We want a crop-spraying quadcopter with a 16 litre tank for spraying contractors. They work small and steep fields where a tractor can't go, usually one person with a van. They earn by the hectare, so refilling and changing power has to take about a minute, in gloves and without tools. Folded, it should go into a bay 1.2 m square. It has to stand by itself while it's being folded, with or without its load. Open, keep it within 2.1 m each way, so it can start from a trailer.

Ready to fly but with no liquid in it, I want 20 kg at most. Full, it needs lift of at least 1.5 times its weight and 7 minutes in the air on one charge. Spray 4 to 7 L/min over a strip at least 4 m wide from 2 m up, with no dripping when it's shut off. It must take the standard ISO flat-fan tips that farm shops sell. Expect pesticide mist, liquid fertiliser, dust and rain, and a rinse with a garden hose every evening. It should survive a landing at three times its full weight.

We plan on 800 a year. Parts and assembly should stay under 3,500 euros, tooling included over three years, so be careful with expensive tools. We have our own machining, sheet metal, plastics moulding and assembly. Nearby suppliers do castings, forgings, extrusions, welding, composites, hollow plastics, rubber, springs, printing, circuit boards and coatings. Buy whatever is sold ready-made.

**Design reasoning**

## What 16 litres asks of four rotors

I budget 17 kg for the aircraft with its battery. Sixteen litres of thin mix bring it to 33 kg, or 324 N: 81 N a rotor in hover, and 121 N with the 1.5 times reserve.

I choose 30 inch propellers on a rotor square of 1,070 mm, which spans 1,070 + 762 = 1,832 mm. For the same thrust, induced power goes with one over the diameter, so 24 inch blades would need 25% more. A 36 inch blade has a radius of 457 mm. At blade height the canopy comes within about 47 cm of the shaft, which leaves that blade roughly 1 cm, too little for one that flexes.

The motor is a bought, sealed 8120 outrunner that drives the propeller directly. It gives 150 N at 4,750 rpm with 5 N m, so hover takes 5 x 81/150 = 2.7 N m against 3 rated. A 100 rpm/V winding would stop at 4,440 rpm even unloaded, so I take 120. Two 6901 bearings carry the shaft. Their rating of about 2.9 kN each is far above the thrust.

The battery is a 44.4 V, 22 Ah pack. Hover draws 4 x 28 A, plus 4 A for pumps and electronics. With 80% of the charge used, that lasts 17.6/116 x 60 = 9.1 minutes. Full thrust draws about 4 x 65 = 260 A, and the pack's cells give 15 x 22 = 330 A. Its slow 250 A fuse and the socket, made for 180 A with peaks of 300 A, allow that only for seconds.

## A tank that drops through the frame

A fixed tank would keep the aircraft on the ground while it fills. A second full tank, dropped in, saves that time. Hung wholly under the frame on a 230 x 170 mm footprint, 16 litres would stand 41 cm high, and the lower plate is only 316 mm above the floor. So the tank passes through both plates and widens above them, where its ledge rests on four rubber pads.

Its outlet plugs into a coupling that floats on rubber grommets. A 48 mm cup with a sloping floor catches the 19.4 mm spigot from up to 14 mm off centre. The battery drops in behind the tank onto a floating socket. Two quarter-turn latches hold each of them.

The tank is rotomoulded HDPE. A blow mould would be quicker per piece, but 800 a year don't carry its cost. For the same reason the filler cap's deep thread is cut on the lathe, which avoids an unscrewing core.

## Arms that fold past each other

The front arms lie 55 degrees off the long axis and the rear arms 35. Their roots then end ahead of the tank and beside it, and leave the middle free. The front arms fold 90 degrees backward. The rear arms fold 130 degrees forward about axes that lean 35 degrees, which lifts them over the front ones.

Full thrust on a rear arm puts 150 N x 0.596 m = 89 N m on the joint's face. An over-centre latch would take that on one hook. I use a union nut instead: a threaded sleeve draws a collar on the arm against the root all round, and the hinge pin only guides. The sleeve comes off its thread in six turns and slides back along the tube.

The tubes are bought carbon, 40 x 36 mm. Bending at the collar is 150 x 581/2,161 = 40 MPa. Aluminium of the same section would weigh 1.23 kg for the four, against 0.71 kg. That saving is worth the dearer material.

## Two thin plates and one clamp casting

The frame is two 1.52 mm plates of 7075, cut by laser and held 50 mm apart by clamps, spacers and a channel. Each root sits in two clamps 35 mm apart. The outer one sees about 2.9 kN at full thrust, or 1.5 kN on each of its M4 bolts. Both clamp halves come from one A380 die and differ only in drilling. One turned 6061 root serves all four arms, with a dowel hole for each way it can lie.

## A pod that cools and keeps spray out

The die-cast motor mount also houses the speed controller, whose bare back lies on a heat pad against the metal. Three lead seals, a gasket and a foam bung close the pod. A nylon cover below carries the nozzle stem.

The blades are moulded glass-filled nylon. At full speed each pulls about 2.5 kN, which is 2,500/(12 x 8) = 26 MPa on its pivot bush. Two 7075 plates hold the bushes from both sides.

## Eight fans under the rotors

A spray boom would have to fold too, so the nozzles hang under the motors. Each stem ends in a fork at 45 degrees with two 110-02 tips. Eight tips pass 8 L/min at 4.8 bar. At 4 L/min they still see about 1.2 bar, above the roughly 0.7 bar that opens the anti-drip valves.

Two bought diaphragm pumps give 4 L/min each at up to 5.5 bar. That is 37 W of hydraulic power from 80 W motors. One feeds the front nozzles and the other the rear. The mouldings of nozzles and coupling are acetal, with FKM seals. Caps turn on bayonets, so tips change by hand.

## Skids for a moving centre of gravity

Folding shifts the centre of gravity between about y = -260 and 150 mm, by estimate. The forward end, about 370 mm up, comes with tank and battery out and the rear arms folded; the rear end, about 290 mm up, with the battery in and the front arms folded. A slope of 10 degrees adds 0.176 x 370 = 65 mm ahead or 51 mm behind, so the skids lie flat from -334 to 204. From -272 to 184 they would leave 12 mm at the front, which 2 degrees use up. They are 20 x 1.5 mm 6061 tube, bent soft on a 45 mm radius and then aged; a tighter bend cracks.

A landing at three times full weight, taken as 35.5 kg to be safe, puts about 260 N on each leg if all four share it. Levers of 100 mm sideways and 184 mm forward to a front leg's bolt hole give 26 and 48 N m, or about 190 MPa there. The aged tube yields at some 240. A flat bar ties the front legs together.

## Leads and hoses through the hinge

Two AWG10 wires, a throttle lead and a 6 mm hose run through each root and tube, with slack for the fold. Two 25 mm2 leads join battery socket and distribution board under the lower plate. Lifting out the battery cuts all power.

## Assembly and service

The lower plate takes the spray unit, skids and arms first. Each drive is pushed onto its tube with its leads drawn through. Boards, nozzles and upper plate follow, then propellers and covers. Four screws free the canopy, two the tail cover and four each pod cover.

## Check against the brief

- **Tank, 16 litres:** to be confirmed at the first filling. Denser mixes need a part fill.
- **20 kg without liquid:** to be tested. The budget is 17 kg, but the pieces with wires and hoses add up to about 19.6 kg, so little is left for four fuses and stronger legs. Whatever it weighs above 20 kg has to come off before release.
- **Lift of 1.5 times:** met by calculation, for seconds at a time: 600/324 = 1.85, or 1.72 at the heavier estimate. Hover torque is then 2.9 N m, only 3% under the rating, so the windings' heat has to be measured over a full flight on a hot day.
- **Seven minutes:** to be tested; 9.1 calculated, about 8 at the heavier estimate.
- **Open within 2.1 m:** met, 1.83 m.
- **Folded within 1.2 m square:** met, about 1.0 m at the widest, over the nozzles of the folded rear arms.
- **Stands while folding:** met by calculation on level ground, with at least 54 mm to the ends of the flat; a full tank brings the centre of gravity nearer the middle. At 10 degrees only 9 mm are left ahead and 3 mm behind, too little for an estimate. The centre of gravity has to be measured at each stage and the aircraft tried on a ramp; if it falls short, the flat must grow. Until then any slope, up to 20 degrees, needs the battery in, but switched off so that no rotor can start, and the rear arms folded first and unfolded last. The battery's 6 kg then bring the forward end back to (12.5 x -260 + 6 x 168)/18.5 = -121 mm, and the rear end is about 40 mm, with the arms open. At most 330 mm up, the slope adds 0.364 x 330 = 120 mm, which stays over the flat. A label beside the battery must say so, because with the battery out the aircraft can tip there onto whoever folds it. The model has no label yet, and the buyer still has to say whether this order will do.
- **4 to 7 L/min:** met by pump and tip ratings, up to 8.
- **Strip of 4 m:** to be tested. The 45 degree forks aim 5 m apart from 2 m up, but downwash will change that.
- **No dripping:** to be tested.
- **ISO tips:** met; the caps' 8.2 mm slots take the 8 mm flats of ISO 8169 tips.
- **Change in a minute without tools:** to be timed in gloves; four latches and two lifts.
- **Mist, rain and rinsing:** to be tested, and dust as well. The pods are sealed. The canopy is only a shield, so the distribution board under it needs varnish, with its sockets masked, which the model doesn't show. Ammonium in liquid fertiliser attacks brass, so the nickel-plated suction fittings must become plastic or stainless steel.
- **Hard landing:** to be tested. The flat that suits a slope has more leverage than one for level ground, 190 MPa against 140, and the estimate holds only if all four legs share the load. On two legs it doubles to about 380 MPa, above the yield of 240, so before release the legs need a larger section, and their nylon sockets have to be worked out too.
- **3,500 euros:** not costed; parts, assembly and tooling, the last spread over 2,400 aircraft, have to be priced before release. The shared clamp die, the common root, the rotomoulded tank, the lathe-cut cap and the bought motors serve it.

Two more weak spots remain. The fold sleeves are only hand tight, while full thrust pulls about 2 kN at their edge, so the joint may work and wear. Before release they need a preload, tested at full thrust, that keeps the joint shut; folding and unfolding then take a tool, and it must still be checked that its torque doesn't turn the roots in their clamps. And a quadcopter can't spare a rotor, so no fuse lies in the arms. But a shorted lead stops its rotor anyway, and can burn before the battery's fuse opens. Before release each arm needs a fuse that carries 65 A at full thrust and opens before its leads overheat. Its rating has to come from a trial with the leads in their braid, and the distribution board has to find room for four. The model doesn't have these two changes yet: its fold sleeves are hand tight, and it lacks the arm fuses.

design.py (build123d, millimetres) builds the pieces and their assembly, and ends with product, the parts list, where each made piece names the folder of its shop programs. Its other words: bodies: what moves as one, the first standing still; joins: how the copies of a body hold; joints: a tree, each at 0 in the pose drawn; stops: copies that meet at the end of a range; followers: pushed along until they touch; order: each copy with the way it comes from, and how far; show: about six seconds of the product at work; carries: the load of its use; yearly: how many are made in a year; spec: the ratings, loads, sizes and flows of such a product; drives: what moves each axis; tools: tool points with their payload; balances: it walks, flies, swims or balances; harnesses: wires and cables with their ends, holds and runs, cut to length. Part 1 of 4:

FILE: design.py
"""Agricultural spraying quadcopter, 16 litres. The nose points to -y."""
import functools
import math

from build123d import *


# ---------------------------------------------------------------- main sizes
ROTOR_HALF = 535  # half the side of the rotor square
MOTOR_TOP = 390
ARM_DROP = 47  # arm axis under the motor's top
ARM_Z = MOTOR_TOP - ARM_DROP
FRONT_SWEEP, REAR_SWEEP = 55, 35  # arms off the long axis
SHEET = 1.52  # frame plates and bent pieces
BEND_R = 2
BOARD, BOARD_HOLE = 1.6, 3.2  # circuit boards
FRAME_GAP = 50  # between the plates
FLOOR_Z, CEILING_Z = ARM_Z - FRAME_GAP / 2, ARM_Z + FRAME_GAP / 2
BELLY_Z, ROOF_Z = FLOOR_Z - SHEET, CEILING_Z + SHEET
CLEAR = {3: 3.4, 4: 4.5, 5: 5.5}  # ISO 273 clearance holes
PILOT = 2.3  # for 2.9 mm tapping screws
PRESS = 0.03  # a reamed hole under the pin that is pressed into it
SHUT_OFF = 3  # the lean of faces on which one half of a mould shuts on the other

UP = (Align.CENTER, Align.CENTER, Align.MIN)
DOWN = (Align.CENTER, Align.CENTER, Align.MAX)
CUT = Mode.SUBTRACT
SIDES = (-1, 1)


def sin(angle):
    return math.sin(math.radians(angle))


def cos(angle):
    return math.cos(math.radians(angle))


def tan(angle):
    return math.tan(math.radians(angle))


def both(points):
    """The points and their mirror images in x."""
    return [(side * p[0], *p[1:]) for p in points for side in SIDES]


def whole(half):
    """A closed outline from its right half."""
    return [*half, *[(-p[0], *p[1:]) for p in reversed(half) if p[0]]]


def ring_of(radius, angles):
    return [(radius * cos(a), radius * sin(a)) for a in angles]


def outline(points, plane=Plane.XY):
    """A face within corners (x, y) or (x, y, radius)."""
    spots, corners, edges = [Vector(p[0], p[1]) for p in points], [], []
    for k, here in enumerate(spots):
        radius = points[k][2] if len(points[k]) > 2 else 0
        back, ahead = (spots[k - 1] - here).normalized(), (spots[(k + 1) % len(spots)] - here).normalized()
        half = back.get_angle(ahead) / 2
        corners.append([here + back * (radius / tan(half)), here + (back + ahead).normalized() * (radius / sin(half) - radius),
                        here + ahead * (radius / tan(half))] if radius else [here])
    for before, corner in zip(corners[-1:] + corners, corners):
        if (corner[0] - before[-1]).length > 1e-6:
            edges.append(Edge.make_line(before[-1], corner[0]))
        if len(corner) > 1:
            edges.append(Edge.make_three_point_arc(*corner))
    return plane * Face(Wire(edges))


def oblong(x0, x1, y0, y1, radius=0, z=0):
    return outline([(x0, y0, radius), (x1, y0, radius), (x1, y1, radius), (x0, y1, radius)], Plane.XY.offset(z))


def inset(points, by):
    """An anticlockwise outline moved inward."""
    spots, moved = [Vector(p[0], p[1]) for p in points], []
    for k, here in enumerate(spots):
        a, b = (here - spots[k - 1]).normalized(), (spots[(k + 1) % len(spots)] - here).normalized()
        spot = here + Vector(-a.Y - b.Y, a.X + b.X) * (by / (1 + a.dot(b)))
        radius = points[k][2] if len(points[k]) > 2 else 0
        moved.append((spot.X, spot.Y, radius and max(radius - by * math.copysign(1, a.cross(b).Z), 0.5)))
    return moved


def turned(points):
    """The half section (r, z) of a round piece."""
    return outline(points, Plane.XZ)


def tapered(points, z0, z1, draft):
    """A prism on an outline that shrinks by its draft from z0 to z1."""
    ends = outline(points, Plane.XY.offset(z0)), outline(inset(points, abs(z1 - z0) * tan(draft)), Plane.XY.offset(z1))
    return Solid.make_loft([end.outer_wire() for end in ends], ruled=True)


def peg(d, z0, z1, draft=0, at=(0, 0)):
    """A round boss or pin, d across at z0, that shrinks by its draft toward z1."""
    plane, length = Plane((*at, z0), x_dir=(1, 0, 0), z_dir=(0, 0, z1 - z0)), abs(z1 - z0)
    return Solid.make_cone(d / 2, d / 2 - length * tan(draft), length, plane) if draft else Solid.make_cylinder(d / 2, length, plane)


def moulded_thread(root, crest, pitch, z, tip, flank=30, turns=2):
    """A right-handed ridge, which starts on +y at the height z."""
    foot = root + math.copysign(0.3, root - crest)
    base = tip + 2 * abs(crest - foot) * tan(flank)
    with BuildPart() as ridge:
        sweep(turned([(foot, -base / 2), (crest, -tip / 2), (crest, tip / 2), (foot, base / 2)]), Edge.make_helix(pitch, turns * pitch, foot), is_frenet=True)
    return Location((0, 0, z), (0, 0, 90)) * ridge.part


def spot(place, *point):
    """Where a point of a placed piece lies."""
    return tuple((place * Pos(*point)).position)


def way(place, *direction):
    """Where a direction of a placed piece points."""
    return tuple((place * Pos(*direction)).position - place.position)


def facing(origin, z_dir, x_dir=None):
    return Plane(origin, x_dir=x_dir, z_dir=z_dir).location


def bent_path(points, radius, sharp=()):
    """A line through corners in space, each rounded but for those numbered in `sharp`."""
    spots, edges = [Vector(p) for p in points], []
    start = spots[0]
    for k, (before, here, after) in enumerate(zip(spots, spots[1:], spots[2:]), 1):
        a, b = (here - before).normalized(), (after - here).normalized()
        back = 0 if k in sharp else radius * tan(a.get_angle(b) / 2)
        edges.append(Edge.make_line(start, here - a * back))
        if back:
            edges.append(Edge.make_tangent_arc(here - a * back, a, here + b * back))
        start = here + b * back
    return Wire([*edges, Edge.make_line(start, spots[-1])])


# ---------------------------------------------------------------- canopy
CANOPY_WALL = 2.4
CANOPY_REAR, CANOPY_RIM = -185, 287
# y, height and half width of the crown, height and half width of the shoulder
HOOD = [(-175, 494, 88, 452, 158), (-215, 497, 87, 455, 155), (-255, 487, 85, 441, 147), (-295, 463, 82, 408, 137),
        (-335, 426, 79, 350, 127), (-375, 380, 76, 284, 118), (-415, 327, 73, 214, 110)]
CROWN_STEP = [34, 33, 30, 24, 15, 8, 6]  # from the crown's edge down to the valley, row by row
CROWN_CAMBER = [2, 2, 3, 7, 15, 24, 31]
PANEL_HALF, PANEL_RISE = 38, [0.1, 0.2, 0.6, 1.3, 1.4, 1, 0.1]  # the raised strip along the crown
CANOPY_HALF, FLANK_ANGLE, FLANK_FRONT = 160, 3, -270
CANOPY_PLAN = [(85, -412), (CANOPY_HALF - (CANOPY_REAR - FLANK_FRONT) * tan(FLANK_ANGLE), FLANK_FRONT, 30), (CANOPY_HALF, CANOPY_REAR)]  # cheek and flank
CANOPY_SCREW_Z, CANOPY_SCREW_AT = 387, (14, 44)  # ahead of the rear edge
CANOPY_SCREWS = [facing((side * (CANOPY_HALF - s * sin(FLANK_ANGLE)), CANOPY_REAR - s * cos(FLANK_ANGLE), CANOPY_SCREW_Z),
                        (side * cos(FLANK_ANGLE), -sin(FLANK_ANGLE), 0)) for side in SIDES for s in CANOPY_SCREW_AT]
NOSE_RIB_X = 48  # forked ribs that slide onto the lower plate
ARM_GATE = [(-316, CANOPY_RIM), (-303, 340, 30), (-282, 375, 10), (-170, 375)]  # y, z: the cut-out that the front arms swing in
# Creases of the nose, from its middle outward: brow, top of the lamp hollows, their sill, bumper, chin
NOSE = [[(0, -405, 341), (36, -399, 342), (66, -386, 344), (74, -381, 345), (121, -342, 349), (129, -334, 350), (170, -290, 350)],
        [(0, -402, 338), (36, -396, 339), (64, -384, 340), (73, -370, 338), (120, -332, 340), (128, -332, 345), (170, -289, 345)],
        [(0, -396, 318), (26, -393, 317), (42, -388, 315), (54, -390, 315), (121, -335, 300), (132, -323, 312), (170, -286, 312)],
        [(0, -411, 313), (26, -406, 312), (40, -401, 310), (54, -394, 308), (120, -342, 294), (134, -326, 297), (170, -286, 297)],
        [(0, -401, 283), (26, -388, 283), (40, -381, 283), (54, -373, 283), (120, -331, 283), (134, -318, 283), (170, -282, 283)]]


def hood(wall):
    """The curved top of the canopy as a solid, or the room under it."""
    sections = []
    for k, (y, crown, crown_half, shoulder, half) in enumerate(HOOD):
        a, b = HOOD[max(k - 1, 0)], HOOD[min(k + 1, len(HOOD) - 1)]
        sink = wall * (math.hypot(1, (a[1] - b[1]) / (a[0] - b[0])) - 1)
        edge, step = crown - CROWN_CAMBER[k] - PANEL_RISE[k], CROWN_STEP[k]
        panel = crown - CROWN_CAMBER[k] / 4
        right = [(half + 26, 150), (half + 26, shoulder - 50 - 3 * step), (half, shoulder, 3 + step / 3), (crown_half + 8, edge - step, 2 + step / 2),
                 (crown_half, edge, 3 + step / 4), (PANEL_HALF + 3, panel - PANEL_RISE[k] - CROWN_CAMBER[k] / 20), (PANEL_HALF, panel),
                 (0, crown + CROWN_CAMBER[k] / 5, 2400 / CROWN_CAMBER[k])]
        sections.append(outline(inset(whole(right), wall), Plane((0, y, -sink), x_dir=(1, 0, 0), z_dir=(0, -1, 0))).outer_wire())
    return Solid.make_loft(sections)


def nose(wall):
    """All that lies behind the creased front of the canopy. Hollow corners are rounded: those of the lamp hollows, and inside those behind brow and bumper."""
    lines = [[(x, y, 520) for x, y, _ in NOSE[0]], *NOSE, [(x, y, 270) for x, y, _ in NOSE[-1]]]
    sections = []
    for column in zip(*[whole(line[::-1]) for line in lines]):
        face = [(x, y + 1.4 * wall, z) for x, y, z in column]
        back = [face[-1], *[(x, -160, z) for x, _, z in (face[-1], face[0])], face[0]]
        front = bent_path(face, CANOPY_WALL / 2, sharp=(2, 3, 5) if wall else (1, 4, 5))
        sections.append(Wire([*front.edges(), *map(Edge.make_line, back, back[1:])]))
    return Solid.make_loft(sections, ruled=True)


@functools.cache
def canopy_body(wall=0):
    plan = inset(whole([*CANOPY_PLAN[:-1], (CANOPY_HALF + 2 * wall * tan(FLANK_ANGLE), CANOPY_REAR + 2 * wall)]), wall)
    with BuildPart() as body:
        add(hood(wall))
        extrude(outline(plan, Plane.XY.offset(CANOPY_RIM - wall)), 230, mode=Mode.INTERSECT)
        add(nose(wall), mode=Mode.INTERSECT)
    return body.part


def arm_gate():
    with BuildPart() as gate:
        extrude(outline([*ARM_GATE, (-170, 240), (-328, 240)], Plane.YZ), 220, both=True)
    return gate.part


@functools.cache
def canopy_room():
    """The hollow of the canopy, less its ribs."""
    fork = [(-420, 300), (-356, 308), (-356, BELLY_Z - 1.6), (-362, BELLY_Z - 0.1), (-372, BELLY_Z), (-372, FLOOR_Z), (-362, FLOOR_Z + 0.1),
            (-356, FLOOR_Z + 1.6), (-356, 326), (-420, 334)]
    with BuildPart() as room:
        add(canopy_body(CANOPY_WALL))
        over_lamp_hollows = [e for e in room.edges() if abs(e.center().X) > 100 and e.center().Y < -325 and e.center().Z > 345 and e.length > 20]
        fillet(over_lamp_hollows, 1)  # where the hood comes down on the nose
        for side in SIDES:
            x = side * NOSE_RIB_X
            with BuildPart(mode=CUT):
                extrude(outline(fork, Plane.YZ.offset(x)), 2, both=True)
                extrude(outline([(x - 1.2, -421), (x + 1.2, -421), (x + 0.55, -355), (x - 0.55, -355)], Plane.XY.offset(295)), 45, mode=Mode.INTERSECT)
    return room.part


def make_canopy(drilled=True):
    with BuildPart() as canopy:
        add(canopy_body())
        add(canopy_room(), mode=CUT)
        add(arm_gate(), mode=CUT)
        if drilled:
            with Locations(*CANOPY_SCREWS):
                Cylinder(CLEAR[3] / 2, 8, mode=CUT)
    return canopy.part


# ---------------------------------------------------------------- tail cover
TAIL_TOP, TAIL_RIM, TAIL_BEVEL, TAIL_FRONT = 383, 312, 7, 196
TAIL_PLAN = whole([(145, TAIL_FRONT - 30), (145, 229, 12), (124, 254, 12)])  # behind the tank
TAIL_POSTS = both([(112, 222)])
TAIL_NOTCH = whole([(90, TAIL_FRONT - 40), (90, 230, 8)])
TAIL_OPENING = [(100, 300), (TAIL_FRONT - 14, 300), (TAIL_FRONT, 390), (100, 390)]  # y, z: the open front leans back


def tail_body(wall=0):
    knee = TAIL_TOP - TAIL_BEVEL
    lean = (knee - TAIL_RIM) * tan(1.5)
    rows = [(TAIL_RIM - wall, wall), (knee - 0.41 * wall, lean + wall), (TAIL_TOP - wall, lean + TAIL_BEVEL + 0.41 * wall)]
    return Solid.make_loft([outline(inset(TAIL_PLAN, by), Plane.XY.offset(z)).outer_wire() for z, by in rows], ruled=True)


def tail_room():
    with BuildPart() as room:
        add(tail_body(CANOPY_WALL))
        add([peg(14, ROOF_Z, TAIL_TOP, -2, at) for at in TAIL_POSTS], mode=CUT)
        fillet([e for e in room.edges() if e.bounding_box().size.Z < 0.1 and e.center().Z > ROOF_Z + 1], CANOPY_WALL / 2)
    return room.part


def tail_opening():
    with BuildPart() as opening:
        extrude(outline(TAIL_OPENING, Plane.YZ), 160, both=True)
    return opening.part


def make_tail_cover():
    with BuildPart() as cover:
        add(tail_body())
        add(tail_room(), mode=CUT)
        add(tapered(TAIL_NOTCH, ROOF_Z, TAIL_TOP + 1, -2), mode=CUT)
        add(tail_opening(), mode=CUT)
        with BuildPart(mode=CUT) as wells:
            add([peg(9.6, ROOF_Z + CANOPY_WALL, TAIL_TOP + 1, -2, at) for at in TAIL_POSTS])
            fillet(wells.edges().group_by(Axis.Z)[0], 0.8)
        add([peg(CLEAR[4], ROOF_Z - 1, TAIL_TOP, at=at) for at in TAIL_POSTS], mode=CUT)
    return cover.part


# ---------------------------------------------------------------- lamp housing
HOUSING_HALF, HOUSING_FRONT, HOUSING_REAR, HOUSING_Z = 90, -338, -260, 218
HOUSING_WALL, HOUSING_DRAFT = 2, 1
HOUSING_SCREWS = both([(97, -320), (97, -282)])
LAMP_Z, LAMP_PITCH, LAMP_D, LAMP_FLANGE = 243, 70, 20, 22
BEZEL_W, BEZEL_H, BEZEL_DEPTH = 116, 38, 20
# The bezel's own z points forward, from the housing's front wall
BEZEL = Pos(0, HOUSING_FRONT + (BELLY_Z - LAMP_Z) * tan(HOUSING_DRAFT), LAMP_Z) * Rot(90 + HOUSING_DRAFT, 0, 0)
BEZEL_SCREWS = both([(51.5, 0)])
LAMP_BOARD = (92, 30)
LAMP_BOARD_Z, LAMP_BOARD_SCREWS, LAMP_BOARD_HOLE = 3, [(-17, 9), (17, -9)], 9
LAMP_WINDOW = (-26, 26, -11, 11, 3)  # for the leads
RADAR = Pos(0, -299, HOUSING_Z)
RADAR_SIZE, RADAR_SCREWS, RADAR_LEAD = (82, 68, 16), [(-34, -26), (34, 26)], (-30, 10)
RADAR_HOLES = [(RADAR_LEAD, 12), *[(at, CLEAR[3]) for at in RADAR_SCREWS]]
RADIO = Pos(6, -289, HOUSING_Z + HOUSING_WALL)
RADIO_SIZE = (44, 34, 14)
AERIAL_PORTS, AERIAL_PORT_D = [(-4, 238), (18, 238)], 5  # x, z in the rear wall
WHIP_ROOT, WHIP_TIP, WHIP_HOLE = (-18, -335, 272), (-94, -392, 247), 4
# A trough behind the housing covers the window under the distribution board; the leads leave it through a foam bung
TROUGH_HALF, TROUGH_REAR, TROUGH_DEPTH, TROUGH_DRAFT = 42, -190, 40, 3
LEAD_BUNG = facing((0, TROUGH_REAR - 3, BELLY_Z), (0, -1, 0), (1, 0, 0))
LEAD_BUNG_T, LEAD_PORTS = 10, [((22, -23), 17), ((-24, -11), 7)]  # battery leads, spray harness


def housing_body(wall=0):
    plan = inset(whole([(HOUSING_HALF, HOUSING_FRONT), (HOUSING_HALF, HOUSING_REAR)]), wall)
    with BuildPart() as body:
        extrude(-outline(plan, Plane.XY.offset(BELLY_Z)), BELLY_Z - HOUSING_Z - wall, taper=HOUSING_DRAFT)
        fillet(body.edges().group_by(Axis.Z)[0].filter_by(Axis.Y), 16 - wall)
        fillet([e for e in body.edges() if e.center().Z < BELLY_Z - 1 and e.bounding_box().size.Y < 10], 3 - wall)
    return body.part


def trough(wall=0):
    plan = whole([(TROUGH_HALF - wall, HOUSING_REAR - 8), (TROUGH_HALF - wall, TROUGH_REAR)])
    with BuildPart() as body:
        add(tapered(plan, BELLY_Z, BELLY_Z - TROUGH_DEPTH + wall, TROUGH_DRAFT))
        fillet([e for e in body.edges().group_by(Axis.Z)[0] if abs(e.center().X) > 1], 3 - wall)
    return body.part


def housing_with_trough(wall=0):
    with BuildPart() as body:
        add(housing_body(wall))
        add(trough(wall))
        fillet([e for e in body.edges(Select.NEW) if e.center().Z < BELLY_Z - 1], HOUSING_WALL / 2 + wall)
    return body.part


def make_lead_bung():
    half, depth = TROUGH_HALF - HOUSING_WALL + 0.5, TROUGH_DEPTH - HOUSING_WALL + 0.5
    with BuildPart() as bung:
        extrude(outline(whole([(half - depth * tan(TROUGH_DRAFT), -depth, 1), (half, 0, 1)])), LEAD_BUNG_T)
        add([peg(d, 0, LEAD_BUNG_T, at=at) for at, d in LEAD_PORTS], mode=CUT)
    return bung.part


def make_lamp_housing(drilled=True):
    with BuildPart() as housing:
        add(housing_with_trough())
        for x, y in HOUSING_SCREWS:
            add(peg(7, BELLY_Z, BELLY_Z - 10, 1, (x, y)))
            web = x - math.copysign(5, x)
            add(tapered([(web - 3.5, y - 1), (web + 3.5, y - 1), (web + 3.5, y + 1), (web - 3.5, y + 1)], BELLY_Z, BELLY_Z - 9, 1))
            fillet([e for e in housing.edges(Select.NEW) if e.bounding_box().size.Z > 5], HOUSING_WALL / 2)
        add(housing_with_trough(HOUSING_WALL), mode=CUT)
        add([peg(PILOT + 0.1, BELLY_Z, BELLY_Z - 10, 0.6, at) for at in HOUSING_SCREWS], mode=CUT)
        add([RADAR * peg(d, -1, 3, at=at) for at, d in RADAR_HOLES], mode=CUT)
        extrude(BEZEL * oblong(*LAMP_WINDOW), 4, both=True, mode=CUT)
        if drilled:
            add([BEZEL * peg(CLEAR[3], 1, -4, at=at) for at in BEZEL_SCREWS], mode=CUT)
            add([facing((x, HOUSING_REAR, z), (0, 1, 0)) * peg(AERIAL_PORT_D, 1, -5) for x, z in AERIAL_PORTS], mode=CUT)
            add(facing(WHIP_ROOT, (0, -1, 0)) * peg(WHIP_HOLE, -2, 5), mode=CUT)
    return housing.part


def bezel_room():
    plan = whole([(BEZEL_W / 2, -BEZEL_H / 2, 9), (BEZEL_W / 2, BEZEL_H / 2, 9)])
    with BuildPart() as room:
        add(tapered(inset(plan, HOUSING_WALL), 0, BEZEL_DEPTH - HOUSING_WALL, 1.5))
        add([peg(9.6, 0, BEZEL_DEPTH, -1, at) for at in BEZEL_SCREWS], mode=CUT)
        fillet([e for e in room.edges(Select.NEW) if e.bounding_box().size.Z > 5 and abs(e.center().Y) > 1], 1.2)  # the screws' bosses blend into the end walls
        add([peg(5.6, LAMP_BOARD_Z + BOARD, BEZEL_DEPTH - 1, -1, at) for at in LAMP_BOARD_SCREWS], mode=CUT)
        fillet(room.edges().group_by(Axis.Z)[-1], HOUSING_WALL / 2)
        add([peg(LAMP_FLANGE + 0.2, BEZEL_DEPTH - HOUSING_WALL, BEZEL_DEPTH - 2 * HOUSING_WALL, -5, at) for at in both([(LAMP_PITCH / 2, 0)])])  # the lenses' seats stay flat
    return plan, room.part


def bezel_windows():
    return [peg(d + 0.1, 17, BEZEL_DEPTH, at=(x, 0)) for x, d in ((-LAMP_PITCH / 2, LAMP_D), (0, 14), (LAMP_PITCH / 2, LAMP_D))]


def make_lamp_bezel():
    plan, room = bezel_room()
    with BuildPart() as bezel:
        add(tapered(plan, 0, BEZEL_DEPTH, 1.5))
        fillet(bezel.edges().group_by(Axis.Z)[-1], 1.5)
        add(room, mode=CUT)
        add([peg(PILOT + 0.1, LAMP_BOARD_Z, BEZEL_DEPTH - HOUSING_WALL, 0.6, at) for at in LAMP_BOARD_SCREWS], mode=CUT)
        add([peg(6.2, HOUSING_WALL, BEZEL_DEPTH + 1, -1, at) for at in BEZEL_SCREWS], mode=CUT)
        add([peg(CLEAR[3], -1, 3, at=at) for at in BEZEL_SCREWS], mode=CUT)
        add(bezel_windows(), mode=CUT)
    return bezel.part


def make_lamp_lens():
    with BuildPart() as lens:
        revolve(turned([(0, -9.5), (4, -9.5), (9.5, -1), (LAMP_FLANGE / 2, -1), (LAMP_FLANGE / 2, 0), (LAMP_D / 2, 0), (LAMP_D / 2, 2.4, 0.6), (0, 3.2)]), Axis.Z)
    return lens.part


def make_camera():
    with BuildPart() as camera:
        Box(19, 19, 11, align=DOWN)
        revolve(turned([(0, 0), (7, 0), (7, 4), (5.5, 4), (4.5, 2.6), (0, 3.4)]), Axis.Z)
    return camera.part


def make_cased_unit(size, radius=4):
    """A bought electronic unit, standing on z = 0."""
    with BuildPart() as unit:
        Box(*size, align=UP)
        fillet(unit.edges().filter_by(Axis.Z), radius)
        chamfer(unit.edges().group_by(Axis.Z)[-1], 1)
    return unit.part


def make_radar():
    with BuildPart() as radar:
        Box(*RADAR_SIZE, align=DOWN)
        fillet(radar.edges().filter_by(Axis.Z), 7)
        fillet(radar.edges().group_by(Axis.Z)[0], 3)
        add([peg(3, 0, -8, at=at) for at in RADAR_SCREWS], mode=CUT)
    return radar.part


def make_whip_aerial():
    x, y, z = WHIP_ROOT
    path, foot, r = bent_path([WHIP_ROOT, (x, y - 24, z), WHIP_TIP], 10), facing(WHIP_ROOT, (0, -1, 0)), WHIP_HOLE / 2
    with BuildPart() as whip:
        with BuildSketch(Plane(WHIP_ROOT, z_dir=(0, -1, 0))):
            Circle(0.9)
        sweep(path=path)
        revolve(foot * turned([(0, -1), (r - 0.2, -1), (r + 0.6, 0.1), (r, 0.1), (r, 2.3), (r + 1, 2.3), (r - 0.4, 6), (0, 6)]), Axis(foot))  # it snaps into the wall
    return whip.part


# ---------------------------------------------------------------- tank
TANK_WALL = 2.2
WELL_HALF, WELL_FRONT, TANK_REAR, WELL_R = 115, -90, 80, 28  # the lower body, which hangs through the frame
TANK_HALF, TANK_FRONT = 156, -180
PAD_H = 8  # rubber pads under the ledge
LEDGE_Z = ROOF_Z + PAD_H
SUMP_Z, SUMP_RISE = 136, 8  # the floor falls toward the outlet
WELL_TAPER = 4  # the front wall leans in, so that the full tank's belly passes the frame
NOTCH_X, NOTCH_Y, NOTCH_Z, NOTCH_H = 78, 67, ROOF_Z - 0.5, 11  # the latches turn into these notches under the ledge
OUTLET_Y, OUTLET_Z = 42, 121
OUTLET_D, OUTLET_PITCH, OUTLET_BORE = 34, 4, 24
FILLER_LEAN = 28
FILLER = Pos(0, 20, 554) * Rot(-FILLER_LEAN, 0, 0)  # the middle of the filler's mouth
FILLER_D, FILLER_PITCH, FILLER_BORE = 103, 6, 90
FILLER_CREST, FILLER_FLANK, FILLER_START = 109, 15, -15  # a trapezoidal thread that engages 2.2 a side and has 0.8 of room for the neck's shrinkage
CAP_D, CAP_H, CAP_WALL = 118, 23, 2.6
CAP_BORE, CAP_GROOVE, GROOVE_TIP = FILLER_D + 1.6, FILLER_CREST + 1.6, 2.4
CAP_RELIEF = (-2.5, -7.5, CAP_GROOVE / 2 + 0.15)  # from, to, radius: the thread runs out here
CAP_LEAD = 2.5  # both ends of the thread are chamfered down to its root, so that its ridge ends blunt
HANDLE, NECK_FLAT = [(0, -10, 538), (0, -66, 550), (0, -172, 548), (0, -155, 480)], -50  # the neck is flattened to leave a hand's width under the handle
LITRE_MARKS = [173, 200, 228, 255, 283, 311, 338, 365, 386, 399, 411]  # heights of 1 to 11 litres


def tank_block(rows, radius, wall):
    """A tier of the tank's top: rows are (half width, y, z) of its front and rear foot, then of its front and rear top."""
    (x0, y0, z0), (_, y1, _), (x2, y2, z2), (_, y3, z3) = rows
    with BuildPart() as block:
        extrude(outline(inset([(y0, z0), (y1, z0), (y3, z3), (y2, z2)], wall), Plane.YZ), 200, both=True)
        top = max(z2, z3) + 10
        extrude(outline(inset(whole([(x0, z0 - 5), (x2, top)]), wall), Plane.XZ), 200, both=True, mode=Mode.INTERSECT)
        fillet([e for e in block.edges() if e.center().Z > z0 + wall + 1], radius - wall)
    return block.part


@functools.cache
def tank_body(wall=0):
    """The tank as a solid, or the room inside it."""
    with BuildPart() as well:
        side = [(WELL_FRONT + WELL_TAPER, SUMP_Z + SUMP_RISE), (TANK_REAR, SUMP_Z), (TANK_REAR, LEDGE_Z + 25), (WELL_FRONT, LEDGE_Z + 25)]
        extrude(outline(inset(side, wall), Plane.YZ), WELL_HALF - wall, both=True)
        fillet([e for e in well.edges() if e.center().Z < LEDGE_Z], WELL_R - wall)
    with BuildPart() as ledge:
        extrude(oblong(wall - TANK_HALF, TANK_HALF - wall, TANK_FRONT + wall, TANK_REAR - wall, WELL_R - wall, LEDGE_Z + wall), 428 - LEDGE_Z - 2 * wall)
        fillet(ledge.edges().group_by(Axis.Z)[0], 8 - wall)
        fillet(ledge.edges().group_by(Axis.Z)[-1], 11 - wall)
    path, thin = bent_path(HANDLE, 26), 0.85 * wall  # ridge and neck, at the top, bear the least pressure
    with BuildPart() as filler:
        neck = [(0, -108), (72.4, -108), (66, -48, 60), (FILLER_D / 2, -22, 8), (FILLER_D / 2, 0), (0, 0)]
        revolve(FILLER * turned([(r, z, radius or wall * (z > -9)) if r > 10 else (0, z) for r, z, radius in inset(neck, thin)[:3] + inset(neck, wall)[3:]]), Axis(FILLER))
        split(bisect_by=Plane((0, NECK_FLAT + thin, 0), z_dir=(0, 1, 0)))
        fillet([e for e in filler.faces().sort_by(Axis.Y)[0].edges() if e.center().Z > 490], 10 - thin)
    with BuildPart() as notch:
        extrude(oblong(NOTCH_X - wall, TANK_HALF + 20, NOTCH_Y - wall, TANK_REAR + 20, z=NOTCH_Z - wall), NOTCH_H + 2 * wall)
        fillet(notch.edges(), 2.5 + wall)
    with BuildPart() as tank:
        add([well.part, ledge.part])
        under = tank.faces().filter_by(Plane.XY).filter_by_position(Axis.Z, LEDGE_Z - 1, LEDGE_Z + 3)
        fillet([e for e in under.edges() if abs(e.center().X) < WELL_HALF + 0.1 and WELL_FRONT - 1 < e.center().Y < 40], 2 + wall)
        add(tank_block([(146, -177, 400), (146, 77, 400), (128, -174, 476), (128, 74, 479)], 40, wall))  # shoulders
        add(tank_block([(84, -178.5, 410), (84, 60, 410), (70, -176, 494), (70, 50, 498)], 18, thin))  # the ridge that carries on the canopy's crown
        add([notch.part, notch.part.mirror(Plane.YZ)], mode=CUT)
        add(filler.part)
        with BuildSketch(Plane(HANDLE[0], x_dir=(1, 0, 0), z_dir=path % 0)):
            RectangleRounded(32 - 2 * wall, 22 - 2 * wall, 8 - wall)
        sweep(path=path)
        fillet(tank.edges(Select.NEW), 5 + wall)
        outlet, r = Pos(0, OUTLET_Y, OUTLET_Z), OUTLET_D / 2 - wall
        revolve(outlet * turned([(0, wall), (r, wall, wall), (r, 32), (0, 32)]), Axis(outlet))
        fillet(tank.edges(Select.NEW), 2 + wall)
    return tank.part


def litre_marks():
    return [Pos(52, TANK_REAR - 0.4, z - 1) * Solid.make_box(16, 1, 2) for z in LITRE_MARKS]


def tank_threads():
    return [FILLER * moulded_thread(FILLER_D / 2, FILLER_CREST / 2, FILLER_PITCH, FILLER_START, 2, FILLER_FLANK),
            Pos(0, OUTLET_Y, OUTLET_Z) * moulded_thread(OUTLET_D / 2, OUTLET_D / 2 + 1.3, OUTLET_PITCH, 3, 0.8)]


def make_tank():
    with BuildPart() as tank:
        add(tank_body())
        add(tank_body(TANK_WALL), mode=CUT)
        add([FILLER * peg(FILLER_BORE, 1, -5), peg(OUTLET_BORE, OUTLET_Z - 1, OUTLET_Z + 5, at=(0, OUTLET_Y))], mode=CUT)
        add(litre_marks(), mode=CUT)
        add(tank_threads())
    return tank.part


CAP_SEAL, CAP_SQUEEZE = (CAP_BORE - 0.3, FILLER_BORE, 3), 1  # outside, bore, thickness: closed-cell foam, which a hand can squeeze by a third
STRAINER_R = 11
SCREEN = (2 * STRAINER_R + 1, 2 * STRAINER_R, 31)  # a sleeve of 0.3 mm mesh over the strainer's slots, a quarter of the tips' orifice
OUTLET_SEAL, SQUEEZE = (OUTLET_D, 2 * STRAINER_R, 2), 0.3
CAP = FILLER * Pos(0, 0, CAP_SEAL[2] - CAP_SQUEEZE)
TANK_VALVE = Pos(0, OUTLET_Y, OUTLET_Z - OUTLET_SEAL[2] + SQUEEZE)
VENT_D, VENT_SINK = 6, 1.5
GROOVE_START = FILLER_START - CAP_SEAL[2] + CAP_SQUEEZE + 0.38  # the seal lifts the cap until the flanks bear


def make_tank_cap(threaded=True):
    """z = 0 is the face that presses the seal."""
    rim, r, skirt = CAP_WALL - CAP_H, CAP_BORE / 2, CAP_D / 2
    top, foot, relief = CAP_RELIEF
    bore = [(r - 0.36, top), (relief, top), (relief, foot), (r, foot - CAP_LEAD), (r, rim + CAP_LEAD), (relief, rim)] if threaded else [(r - 0.1, rim)]
    with BuildPart() as cap:
        revolve(turned([(VENT_D / 2, -VENT_SINK), (9, -VENT_SINK), (12, -3), (32, -3), (36, 0), (r - 0.4, 0), *bore, (skirt, rim), (skirt - 0.1, rim + 3),
                        (skirt - 0.8, rim + 4), (skirt - 1.3, CAP_WALL, 2.5), (35, CAP_WALL), (31, CAP_WALL - 3), (13, CAP_WALL - 3), (10, CAP_WALL - VENT_SINK),
                        (VENT_D / 2, CAP_WALL - VENT_SINK)]), Axis.Z)
        if threaded:
            for k in (-1, 0, 1):
                add(moulded_thread(r, CAP_GROOVE / 2, FILLER_PITCH, GROOVE_START + k * FILLER_PITCH, GROOVE_TIP, FILLER_FLANK, 1), mode=CUT)
    return cap.part


def make_cap_vent():
    """A duckbill that lets air in as the tank empties, and no liquid out. z = 0 is the cap's inner face."""
    r = VENT_D / 2
    with BuildPart() as vent:
        revolve(turned([(0, -8), (r - 0.5, -8), (r - 0.5, -2), (r + 0.6, -0.4), (r + 0.6, 0), (r + 0.2, 0), (r + 0.2, CAP_WALL), (5, CAP_WALL), (5, CAP_WALL + 1.2, 0.6),
                        (1.5, CAP_WALL + 1.2), (1.5, -3), (0, -7)]), Axis.Z)
        extrude(outline(whole([(0.5, -8), (r, -2.2), (6, -2.2), (6, 5)]), Plane.XZ), 6, both=True, mode=Mode.INTERSECT)
    return vent.part


def make_ring(outside, bore, thickness):
    """A plain washer, seal, spacer or bearing ring, standing on z = 0."""
    with BuildPart() as ring:
        Cylinder(outside / 2, thickness, align=UP)
        if bore:
            Cylinder(bore / 2, thickness, align=UP, mode=CUT)
    return ring.part


def make_cap_seal():
    return make_ring(*CAP_SEAL)


def make_outlet_seal():
    return make_ring(*OUTLET_SEAL)


SPIGOT_D, SPIGOT_RING_Z = 19.4, -23  # the O-ring lies 7.5 deep in the coupling's bore


def make_tank_valve():
    """Self-closing outlet valve with its strainer; the coupling's pin lifts the poppet inside it. z = 0 is the face that presses the seal."""
    r, z = SPIGOT_D / 2, SPIGOT_RING_Z
    with BuildPart() as valve:
        revolve(turned([(6, z - 6), (r - 1, z - 6), (r, z - 4), (r, z - 1.4), (8.2, z - 1.4), (8.2, z + 1.4), (r, z + 1.4), (r, -3), (22, -3, 3), (22, 12), (OUTLET_D / 2 + 1.5, 12),
                        (OUTLET_D / 2 + 1.5, 0), (STRAINER_R, 0), (STRAINER_R, 34), (0, 34), (0, 32), (9.5, 32), (9.5, 1), (6, -2)]), Axis.Z)
        with Locations((0, 0, 17)), PolarLocations(10.5, 10):
            Box(4, 3, 26, mode=CUT)
        add(moulded_thread(OUTLET_D / 2 + 1.5, OUTLET_D / 2 + 0.2, OUTLET_PITCH, 2.15, 0.8))
    return valve.part


def make_o_ring(bore, cord):
    with BuildPart() as ring:
        Torus((bore + cord) / 2, cord / 2)
    return ring.part


# ---------------------------------------------------------------- motor and its pod
# In a pod's own frame the origin is the middle of the motor's top, and x runs along the arm toward the body.
TUBE_D, TUBE_BORE = 40, 36
TUBE_END, SADDLE_END, SADDLE_R = 60, 105, 23
NOTCH_W, NOTCH_DEPTH = 10, 8  # keys the mount on the tube
HOSE_SLOT = (152, 38, 11)  # middle, length, width
BELL_D, BELL_RIM, MOTOR_H = 85, 88, 35
SHAFT_D, BEARING_D, BEARING_Z = 12, 24, (-15, -32)  # two 6901 bearings
STATOR_D, STATOR_Z, STATOR_H, SLOTS, POLES = 79, -29, 20, 36, 42
HUB_SCREWS = ring_of(15.5, (45, 135, 225, 315))
MOTOR_SCREWS = ring_of(20, (45, 135, 225, 315))
PHASES, PHASE_HOLE = ring_of(35, (200, 180, 160)), 2.8  # the motor's three leads run straight down into the board
LEAD_HOLE, LEAD_SEAL = 7, (7.4, 4.6, 3.5)  # each through a silicone seal in the deck
BUNG, BUNG_X = (TUBE_BORE + 1, 10, 10), TUBE_END + 3.5  # foam in the tube's mouth: it grips the leads and is pressed on the pod's end wall
ROOM_END, POD_PORT = TUBE_END - 1.5, 20  # the hole for the leads in that wall
STOP_SCREW_X = 68.75  # from the fold's pin, under the tube: it clocks the bonded plug, and its head stops the opened sleeve
POD_R, POD_RIM, POD_WALL, DECK = 43.7, -61, 2, 3.5
POD_BOTTOM, POD_FLOOR = -67, -64
GASKET_T, GASKET_W = 1, 3  # between mount and cover, squeezed by a fifth
MOUNT_RIM = POD_RIM + 0.8 * GASKET_T
COVER_R, COVER_ANGLES = 39, (55, 125, 235, 305)
COVER_SCREWS = ring_of(COVER_R, COVER_ANGLES)
PINCH_SCREWS = [(x, y) for x in (80, 94) for y in (-26.5, 26.5)]
PINCH_GAP, EAR_H = 0.4, 6
LENS, LENS_FLANGE = (34, 52, -12, 12), (1.5, 1.2)
STEM_SCREWS = ring_of(13.6, (60, 180, 300))
ESC_R, ESC_NOTCH, ESC_TONGUE, ESC_SCREWS = 39, (33.8, 6.2), (50, 19), ring_of(30, (90, 270))
HEAT_PAD, HEAT_PAD_T = (-19, 22, -23, 23, 4), 2
ESC_Z = -MOTOR_H - DECK - HEAT_PAD_T + SQUEEZE  # the board's back
ALONG_TUBE = Plane((0, 0, -ARM_DROP), x_dir=(0, 1, 0), z_dir=(1, 0, 0))


def make_motor_stator():
    seat = BEARING_D / 2 - 0.005
    with BuildPart() as stator:
        revolve(turned([(seat, -MOTOR_H), (30, -MOTOR_H), (30, -33), (24, -33), (24, -26), (15, -26), (15, -21), (29, -21), (29, STATOR_Z), (32, STATOR_Z),
                        (32, STATOR_Z + STATOR_H), (29, STATOR_Z + STATOR_H), (29, -18), (15, -18), (15, -9), (seat, -9), (seat, -15), (10.5, -15), (10.5, -26), (seat, -26)]),
                Axis.Z)
        with BuildSketch(Plane.XY.offset(STATOR_Z)):
            with PolarLocations(35, SLOTS):
                Rectangle(7.4, 2.4)
            with PolarLocations(STATOR_D / 2 - 0.6, SLOTS):
                Rectangle(1, 5.2)
        extrude(amount=STATOR_H)
        add([peg(4, -MOTOR_H, -26, at=at) for at in MOTOR_SCREWS], mode=CUT)
    return stator.part


def make_motor_winding():
    with BuildPart() as coil:
        with BuildSketch(Plane((32.3, 0, STATOR_Z + STATOR_H / 2), x_dir=(0, 0, 1), z_dir=(1, 0, 0))):
            SlotOverall(STATOR_H + 5, 5.4)
            Rectangle(STATOR_H, 2.4, mode=CUT)
        extrude(amount=5.8)
    with BuildPart() as winding:
        revolve(turned([(31, STATOR_Z - 3), (34, STATOR_Z - 3), (34, STATOR_Z - 1.5), (31, STATOR_Z - 1.5)]), Axis.Z)  # the links from coil to coil
        with PolarLocations(0, SLOTS):
            add(coil.part)
    return winding.part


def make_motor_bell():
    r, s, groove = BELL_D / 2, SHAFT_D / 2 + 0.005, BEARING_Z[1]
    with BuildPart() as bell:
        revolve(turned([(0, -34.6), (s, -34.6), (s, groove - 1.1), (5.75, groove - 1.1), (5.75, groove), (s, groove), (s, -9), (7.7, -9), (7.7, -8), (20, -8), (22, -3),
                        (r - 1.2, -4), (r - 1.2, -34), (r, -34), (r, -4.5), (BELL_RIM / 2, -4), (BELL_RIM / 2, -1.5, 0.8), (30, 0), (s, 0), (s, 3.5), (s - 0.5, 4), (0, 4)]), Axis.Z)
        with Locations((0, 0, STATOR_Z)), PolarLocations(r - 1.8, POLES):
            Box(1.8, 4.6, STATOR_H, align=UP)  # magnets
        add([peg(4, 0, -8, at=at) for at in HUB_SCREWS], mode=CUT)
    return bell.part


def make_circlip():
    with BuildPart() as clip:
        with BuildSketch():
            with Locations((-0.4, 0)):
                Circle(7.5)
            with Locations((7.2, 2.2), (7.2, -2.2)):
                Circle(1.9)
                Circle(0.85, mode=CUT)
            Circle(5.75, mode=CUT)
            with Locations((7, 0)):
                Rectangle(6, 1, mode=CUT)
        extrude(amount=1)
    return clip.part


def pod_slab(z0, z1, by0, by1, end=TUBE_END):
    """The pod's round body and its neck between two heights, each set in from the outline at the rim."""
    draft = math.degrees(math.atan2(by1 - by0, abs(z1 - z0)))
    neck = [(10, -24), (end, -24), (end, 24), (10, 24)]
    return peg(2 * (POD_R - by0), z0, z1, draft).fuse(tapered(inset(neck, by0), z0, z1, draft))


def half_shell(radius, x0, x1, side, gap=PINCH_GAP):
    """Half a cylinder about the tube, above (1) or below (-1) its axis, with drafted ends."""
    foot = -ARM_DROP + side * gap
    return (ALONG_TUBE * peg(2 * radius, x0 - 1, x1 + 1)) & tapered([(x0, -40), (x1, -40), (x1, 40), (x0, 40)], foot, foot + side * 30, 2)


def pinch_ears(side):
    foot = -ARM_DROP + side * PINCH_GAP
    return tapered([(74, -31, 4), (100, -31, 4), (100, 31, 4), (74, 31, 4)], foot, foot + side * EAR_H, 2)


def mount_room():
    """The hollows of the motor mount: the pod with its neck, and beyond the end wall the tube's seat."""
    ceiling = -MOTOR_H - DECK
    with BuildPart() as room:
        add(pod_slab(MOUNT_RIM - 1, ceiling, POD_WALL, POD_WALL + 0.9, ROOM_END))
        boss = tapered([(COVER_R - 3.9, -4.8, 4), (POD_R, -4.8), (POD_R, 4.8), (COVER_R - 3.9, 4.8, 4)], MOUNT_RIM, ceiling + 1, -1.2)
        add([Rot(0, 0, angle) * boss for angle in COVER_ANGLES], mode=CUT)
        add([peg(7, ESC_Z, ceiling + 1, -5, at) for at in ESC_SCREWS], mode=CUT)
        add(half_shell(18.4, 47.6, ROOM_END - 2.7, 1, 0))
    with BuildPart() as seat:
        add(ALONG_TUBE * peg(TUBE_D, TUBE_END, SADDLE_END + 1))
        add(half_shell(18.4, TUBE_END - 0.65, TUBE_END + 12, 1, 0))
        add(tapered([(TUBE_END - 1.2, -80), (140, -80), (140, 80), (TUBE_END - 1.2, 80)], MOUNT_RIM - 1, PINCH_GAP - ARM_DROP, 2))  # under the saddle
        key, tip = NOTCH_W / 2 - 0.3, TUBE_END + NOTCH_DEPTH - 1
        add(tapered([(50, -key), (tip, -key, 2), (tip, key, 2), (50, key)], -ARM_DROP + 17.6, -ARM_DROP + 21, -3), mode=CUT)
    return [room.part, seat.part]


def saddle_windows():
    """Two slots across the saddle's crown."""
    return [tapered([(x - 2.5, -9, 2), (x + 2.5, -9, 2), (x + 2.5, 9, 2), (x - 2.5, 9, 2)], 16 - ARM_DROP, 25 - ARM_DROP, -3) for x, _ in PINCH_SCREWS[::2]]


def make_motor_mount(drilled=True):
    with BuildPart() as mount:
        add(pod_slab(MOUNT_RIM, -MOTOR_H, 0, 0.5))
        add([half_shell(SADDLE_R, 45, SADDLE_END, 1), pinch_ears(1)])
        add(mount_room(), mode=CUT)
        add([*saddle_windows(), peg(22, -MOTOR_H, -MOTOR_H - 1, 10)], mode=CUT)  # the recess clears the shaft's end
        if drilled:
            with Locations(*[facing((*at, -MOTOR_H - DECK), (0, 0, -1)) for at in MOTOR_SCREWS]):
                CounterSinkHole(CLEAR[4] / 2, 4.5, DECK + 1, 90)
            add([peg(3, ESC_Z, -MOTOR_H, at=at) for at in ESC_SCREWS], mode=CUT)
            add([peg(3, MOUNT_RIM, MOUNT_RIM + 9, at=at) for at in COVER_SCREWS], mode=CUT)
            add([peg(2.5, MOUNT_RIM, MOUNT_RIM + 11, at=at) for at in COVER_SCREWS], mode=CUT)
            add([peg(CLEAR[3], -ARM_DROP, -ARM_DROP + 8, at=at) for at in PINCH_SCREWS], mode=CUT)
            add([peg(LEAD_HOLE, -MOTOR_H, -MOTOR_H - DECK, at=at) for at in PHASES], mode=CUT)
            add(ALONG_TUBE * peg(POD_PORT, TUBE_END + 1, ROOM_END - 4), mode=CUT)
    return mount.part


def make_pod_gasket():
    with BuildPart() as gasket:
        add(pod_slab(0, GASKET_T, 0, 0, TUBE_END - 1))
        with BuildPart(mode=CUT):
            add(pod_slab(0, GASKET_T, GASKET_W, GASKET_W, TUBE_END - 1))
            for angle in COVER_ANGLES:
                extrude(Rot(0, 0, angle) * oblong(COVER_R - 4, POD_R + 4, -4.8, 4.8, 4), GASKET_T, mode=CUT)
        add([peg(3.2, 0, GASKET_T, at=at) for at in COVER_SCREWS], mode=CUT)
    return gasket.part


def make_mount_cap(drilled=True):
    with BuildPart() as cap:
        add([half_shell(SADDLE_R, TUBE_END + 0.4, SADDLE_END, -1), pinch_ears(-1)])
        add(ALONG_TUBE * peg(TUBE_D, TUBE_END - 1, SADDLE_END + 1), mode=CUT)
        if drilled:
            add([peg(3, -ARM_DROP, -ARM_DROP - 8, at=at) for at in PINCH_SCREWS], mode=CUT)
    return cap.part


COVER_SEAT = POD_RIM - 2.2  # under the screw heads


def make_pod_cover():
    with BuildPart() as cover:
        add([pod_slab(POD_RIM, POD_RIM - 1.5, 0, 0.1), pod_slab(POD_RIM - 1.5, POD_BOTTOM, 0.1, 4)])
        with BuildPart(mode=CUT):
            add(pod_slab(POD_RIM, POD_FLOOR, 1.8, 4.4, ROOM_END))
            add([peg(9.6, POD_RIM, POD_FLOOR, -2, at) for at in COVER_SCREWS], mode=CUT)
        add([peg(6.2, COVER_SEAT, POD_BOTTOM - 1, -2, at) for at in COVER_SCREWS], mode=CUT)
        add([peg(CLEAR[3], POD_RIM, POD_BOTTOM, at=at) for at in COVER_SCREWS + STEM_SCREWS], mode=CUT)
        extrude(oblong(*LENS, 4, POD_BOTTOM), POD_FLOOR - POD_BOTTOM, mode=CUT)
    return cover.part


def make_pod_lens():
    x0, x1, y0, y1 = LENS
    plan, top = [(x0, y0, 4), (x1, y0, 4), (x1, y1, 4), (x0, y1, 4)], POD_FLOOR + LENS_FLANGE[1]
    with BuildPart() as lens:
        add(tapered(inset(plan, 0.1), POD_FLOOR, -77, 4))
        fillet(lens.edges().group_by(Axis.Z)[0], 2.5)
        add(tapered(inset(plan, -LENS_FLANGE[0]), POD_FLOOR, top, 2))
        with BuildPart(mode=CUT) as room:
            add(tapered(inset(plan, 1.4), top, -75.6, 4))
            fillet(room.edges().group_by(Axis.Z)[0], 1.1)
    return lens.part


def esc_outline():
    with BuildSketch() as board:
        Circle(ESC_R)
        add(oblong(0, ESC_TONGUE[0], -ESC_TONGUE[1], ESC_TONGUE[1], 3))
        fillet([v for v in board.vertices() if 25 < v.X < ESC_R and abs(v.Y) > 1], 2)
        add([Rot(0, 0, angle) * oblong(ESC_NOTCH[0], POD_R, -ESC_NOTCH[1], ESC_NOTCH[1], 3) for angle in COVER_ANGLES], mode=CUT)
    return board.sketch.face()


def make_bare_board(face, holes):
    with BuildPart() as board:
        extrude(face, BOARD, dir=(0, 0, 1))
        add([peg(d, 0, BOARD, at=at) for at, d in holes], mode=CUT)
    return board.part


def make_speed_controller():
    return make_bare_board(esc_outline(), [*[(at, BOARD_HOLE) for at in ESC_SCREWS], *[(at, PHASE_HOLE) for at in PHASES]])


def make_harness_bung():
    return make_ring(*BUNG)


def make_heat_pad():
    with BuildPart() as pad:
        extrude(oblong(*HEAT_PAD), HEAT_PAD_T)
    return pad.part


# ---------------------------------------------------------------- propeller, 30 x 10 inch
PIVOT_R, PIVOT_D, ROOT_R, ROOT_FLAT = 35, 12, 16, -15.6
ROOT_T, ROOT_H, ROOT_BOSS = 6, 8, 9  # the eye and its boss bear 2.5 kN at full speed: 26 MPa on the bush, 19 in the net section
HUB_T, STRAP_T, SHIM_T = 6.35, 3.04, 1.6
# Wave washers: outside, bore, working height, sheet; free, they are 1.6 and 1.1 to 2.2 high
BLADE_WAVE, M5_WAVE = (20, PIVOT_D + 0.2, 0.8, 0.3), (11, 5.3, 0.9, 0.5)
POST_R, POST_H = 15, ROOT_H + 2 * SHIM_T + BLADE_WAVE[2]
BLADE_Z = HUB_T + SHIM_T + ROOT_H / 2
BUSH_FLANGE, HUB_BORE = 4, SHAFT_D + 0.03
# radius, leading edge, trailing edge, thickness, land at the edges, angle, height of the leading edge
AEROFOILS = [(42, 10.5, -10.5, 5.8, 4, 0, 0), (48, 10.6, -10.6, 5.8, 4, 0.5, 0.1), (55, 11.4, -11.2, 5.8, 3.6, 3, 0.7), (65, 14, -13.5, 5.7, 2.6, 9, 2.6),
             (80, 18, -20, 5.4, 1.4, 17, 6.4), (100, 21.5, -28, 4.8, 1, 20, 9.6), (125, 23, -32, 4.5, 1, 18, 11), (160, 23, -31, 4.3, 1, 14.5, 11.5),
             (205, 21.5, -28, 4, 1, 11, 12), (255, 19.5, -23, 3.4, 1, 9, 12), (305, 16, -18, 2.8, 1, 7.5, 12), (345, 12, -14, 2.3, 1, 6.5, 12),
             (368, 8, -11.5, 2, 1, 6, 12), (381, 2, -10, 1.6, 1, 6, 11.5)]
CHORD_AT = [0, 0.06, 0.18, 0.36, 0.58, 0.8, 1]
THICK_AT = [0, 0.58, 0.9, 1, 0.8, 0.42, 0]


def camber_line(row, hand):
    """Points along the middle of a blade section, each with the half thickness there. hand: 1 turns anticlockwise."""
    r, lead, trail, thick, land, angle, z = row
    chord = lead - trail
    return [(Vector(r - PIVOT_R, hand * (lead - f * chord), z - f * chord * tan(angle) + 0.14 * chord * f * (1 - f) * min(angle / 6, 1)),
             (land + t * (thick - land)) / 2) for f, t in zip(CHORD_AT, THICK_AT)]

def make_blade(hand=1):
    sections = []
    for row in AEROFOILS:
        upper, lower = [[p + Vector(0, 0, side * half) for p, half in camber_line(row, 1)] for side in (1, -1)]
        sections.append(Wire([Edge.make_spline(upper, parameters=CHORD_AT), Edge.make_line(upper[-1], lower[-1]),
                              Edge.make_spline(lower, parameters=CHORD_AT), Edge.make_line(lower[0], upper[0])]))
    with BuildPart() as blade:
        add(Solid.make_loft(sections))
        eye = [(0, ROOT_H / 2), (ROOT_BOSS, ROOT_H / 2), (ROOT_BOSS + 0.5, ROOT_T / 2, 0.5), (ROOT_R - 0.2, ROOT_T / 2)]
        revolve(Rot(0, 0, 180) * turned([*[(r, -z, *more) for r, z, *more in eye], (ROOT_R, 0), *reversed(eye)]), Axis.Z)
        split(bisect_by=Plane.YZ.offset(ROOT_FLAT))  # a land for the gate
        Cylinder(PIVOT_D / 2 + 0.1, 2 * ROOT_H, mode=CUT)
        if hand < 0:
            mirror(about=Plane.XZ, mode=Mode.REPLACE)
    return blade.part


def make_anticlockwise_blade():
    return make_blade(1)


def make_clockwise_blade():
    return make_blade(-1)


def make_hub(drilled=True):
    with BuildPart() as hub:
        extrude(outline(whole([(14, -21, 16), (48, -11, 11), (48, 11, 11), (14, 21, 16)])), HUB_T)
        add(peg(HUB_BORE if drilled else SHAFT_D - 1, 0, HUB_T), mode=CUT)
        if drilled:
            add([peg(CLEAR[4], 0, HUB_T, at=at) for at in HUB_SCREWS], mode=CUT)
            add([peg(d, 0, HUB_T, at=(side * r, 0)) for side in SIDES for r, d in ((PIVOT_R, 5), (POST_R, 3))], mode=CUT)
    return hub.part


def make_hub_strap(drilled=True):
    with BuildPart() as strap:
        extrude(outline(whole([(18, -6.5, 8), (27, -12, 10), (47, -12, 11.5), (47, 12, 11.5), (27, 12, 10), (18, 6.5, 8)])), STRAP_T)
        add([peg(d, 0, STRAP_T, at=(side * r, 0)) for side in SIDES for r, d in ((PIVOT_R, PIVOT_D if drilled else PIVOT_D - 1), (POST_R, CLEAR[3]))], mode=CUT)
    return strap.part


BUSH_D, BUSH_L, BUSH_RIM, BUSH_BORE = PIVOT_D - 0.04, POST_H + STRAP_T, 18, 5.2
BUSH = [(BUSH_D / 2 - 0.4, 0), (BUSH_D / 2, 0.4), (BUSH_D / 2, BUSH_L), (BUSH_RIM / 2, BUSH_L), (BUSH_RIM / 2, BUSH_L + BUSH_FLANGE)]


def make_pivot_bush():
    with BuildPart() as bush:
        revolve(turned([(BUSH_BORE / 2, 0), *BUSH, (BUSH_BORE / 2, BUSH_L + BUSH_FLANGE)]), Axis.Z)
    return bush.part


# ---------------------------------------------------------------- nozzle stem
STEM_D, STEM_TOP, STEM_L = 16, -90, 80
SOCKET_D, SOCKET_END, FLANGE_D, FLANGE_END = 23.5, -125, 37, -78
VALVE_Z = -186  # axis of the anti-drip valve under the motor's top
INLET_Y, INLET_Z = 17.5, 17
SEAT_Y, VALVE_THREAD, VALVE_PITCH = 35, 30, 2.5
DIAPHRAGM = (29.7, 0, 1)
SPRING_D, SPRING_WIRE, SPRING_L, PLUNGER_T = 10, 1, 9, 2
VALVE_LIFT = 1.5  # then the plunger's boss meets the cap, before the spring's coils touch
UNION_FACE = -28
COLLAR_END, COLLAR_FLATS = -42, 37
FORK_Z, FORK_ANGLE, BRANCH_D, BRANCH_L = -44, 45, 16, 33
NOZZLE_SEAL, SEAL_ROOM = (16, 10, 4), 3.5  # 55 Shore A: about 70 N, which fingers turn the bayonet against
TIP_FLANGE, TIP_FLATS = 2.8, 8  # ISO 8169 tip; its flats lie in the cap's slot
# Quarter-turn bayonet: two lugs behind the end of each spigot, two ledges at the mouth of cap and collar
LUG_D, LUG_REACH, LUG_BACK, MOUTH_BACK, LEDGE_R = 5.2, 12.6, 6.6, 11.5, 10.3
LEDGE_HALF, LEDGE_HUMP, LEDGE_DROP = 5, 0.2, 0.55
WINDOW_R, WINDOW_KNEE = 9.5, -2.7  # the windows over the ledges reach in to the ring that guides the spigot, from its rim on
CAP_TURN, CAP_FLOOR = 55, 2.3
FAN_SKEW = 15  # the shut cap holds its fan so far off square to the fork: all of it leaves downward, and it lands about 21 degrees off the track
TIP_IN_CAP = Rot(0, 0, FAN_SKEW - 90 - CAP_TURN)
COLLAR_TOP, COLLAR_FLOOR = UNION_FACE + MOUTH_BACK, UNION_FACE - SEAL_ROOM
BOSS_D, BOSS_TOP, TWIN_INLET = 12, COLLAR_FLOOR - 3, 8
OUTLET = facing((0, 0, UNION_FACE), (0, 0, -1), (1, 0, 0))
IN_CAP = Location((0, 0, -SEAL_ROOM - TIP_FLANGE), (0, 0, -CAP_TURN))
ACROSS_VALVE = Plane((0, 0, 0), x_dir=(1, 0, 0), z_dir=(0, 1, 0))
BRANCHES = [facing((0, 0, FORK_Z), (side * sin(FORK_ANGLE), 0, -cos(FORK_ANGLE)), (0, 1, 0)) for side in SIDES]
HOSE_SLOPE, HOSE_KNEE, HOSE_LEG = 34, 43, 56
NOZZLE_HOSE = [(0, 0, 2), (0, 0, HOSE_KNEE), (HOSE_LEG * cos(HOSE_SLOPE), 0, HOSE_KNEE + HOSE_LEG * sin(HOSE_SLOPE))]  # from the fitting's seat
UNION_L, UNION_GRIP = 34, 13


def make_stem_socket():
    r, bore = SOCKET_D / 2, STEM_D / 2 + 0.05
    with BuildPart() as socket:
        revolve(turned([(8.4, POD_BOTTOM), (8, STEM_TOP + 2.5), (5, STEM_TOP + 2.5), (5, STEM_TOP), (bore, STEM_TOP), (bore + 0.35, SOCKET_END + 0.6), (bore + 0.9, SOCKET_END),
                        (r - 0.3, SOCKET_END), (r + 0.2, FLANGE_END, 1.5), (FLANGE_D / 2 - 0.6, FLANGE_END, 2), (FLANGE_D / 2, POD_BOTTOM)]), Axis.Z)
        with BuildPart(mode=CUT):
            revolve(turned([(11, POD_BOTTOM), (11.3, FLANGE_END + 2.5), (15.6, FLANGE_END + 2.5), (16.1, POD_BOTTOM)]), Axis.Z)
            add([peg(6.4, POD_BOTTOM, FLANGE_END, -1, at) for at in STEM_SCREWS], mode=CUT)
        add([peg(PILOT, POD_BOTTOM, FLANGE_END + 2.5, at=at) for at in STEM_SCREWS], mode=CUT)
    return socket.part


def make_stem():
    return make_ring(STEM_D, STEM_D - 2, STEM_L)


def valve_passages():
    """What the cores form: the stem's slit socket, the outlet, and the chamber round the seat with the bore inside it."""
    floor = STEM_TOP - STEM_L - VALVE_Z
    with BuildPart() as socket:
        revolve(turned([(0, 7), (4.4, 7), (4.6, floor), (STEM_D / 2, floor), (STEM_D / 2 + 0.13, 29.4), (STEM_D / 2 + 0.6, 30), (0, 30)]), Axis.Z)
        extrude(outline(whole([(0.7, floor + 1.5, 0.6), (0.9, 30)]), Plane.YZ), 11, both=True)
        add(peg(20, 0, 30), mode=Mode.INTERSECT)
    with BuildPart() as outlet:
        revolve(turned([(0, UNION_FACE), (5.2, UNION_FACE), (4.4, 4), (0, 4)]), Axis.Z)
    with BuildPart() as chamber:
        revolve(ACROSS_VALVE.location * turned([(5.2, 13), (10, 13), (10.2, 24), (11.3, 27), (11.5, SEAT_Y), (4.6, SEAT_Y)]), Axis.Y)
        add(ACROSS_VALVE * peg(6, SEAT_Y, 0, 0.7))
        add(outlet.part, mode=CUT)
    return socket.part, outlet.part, chamber.part


def bayonet_lugs(play=0):
    """The spigot ends on z = 0 and points to +z."""
    return [Location((0, 0, -LUG_BACK), (0, side * 90, 0)) * peg(LUG_D + play, 6.5, LUG_REACH + 4 * play, 0.6) for side in SIDES]
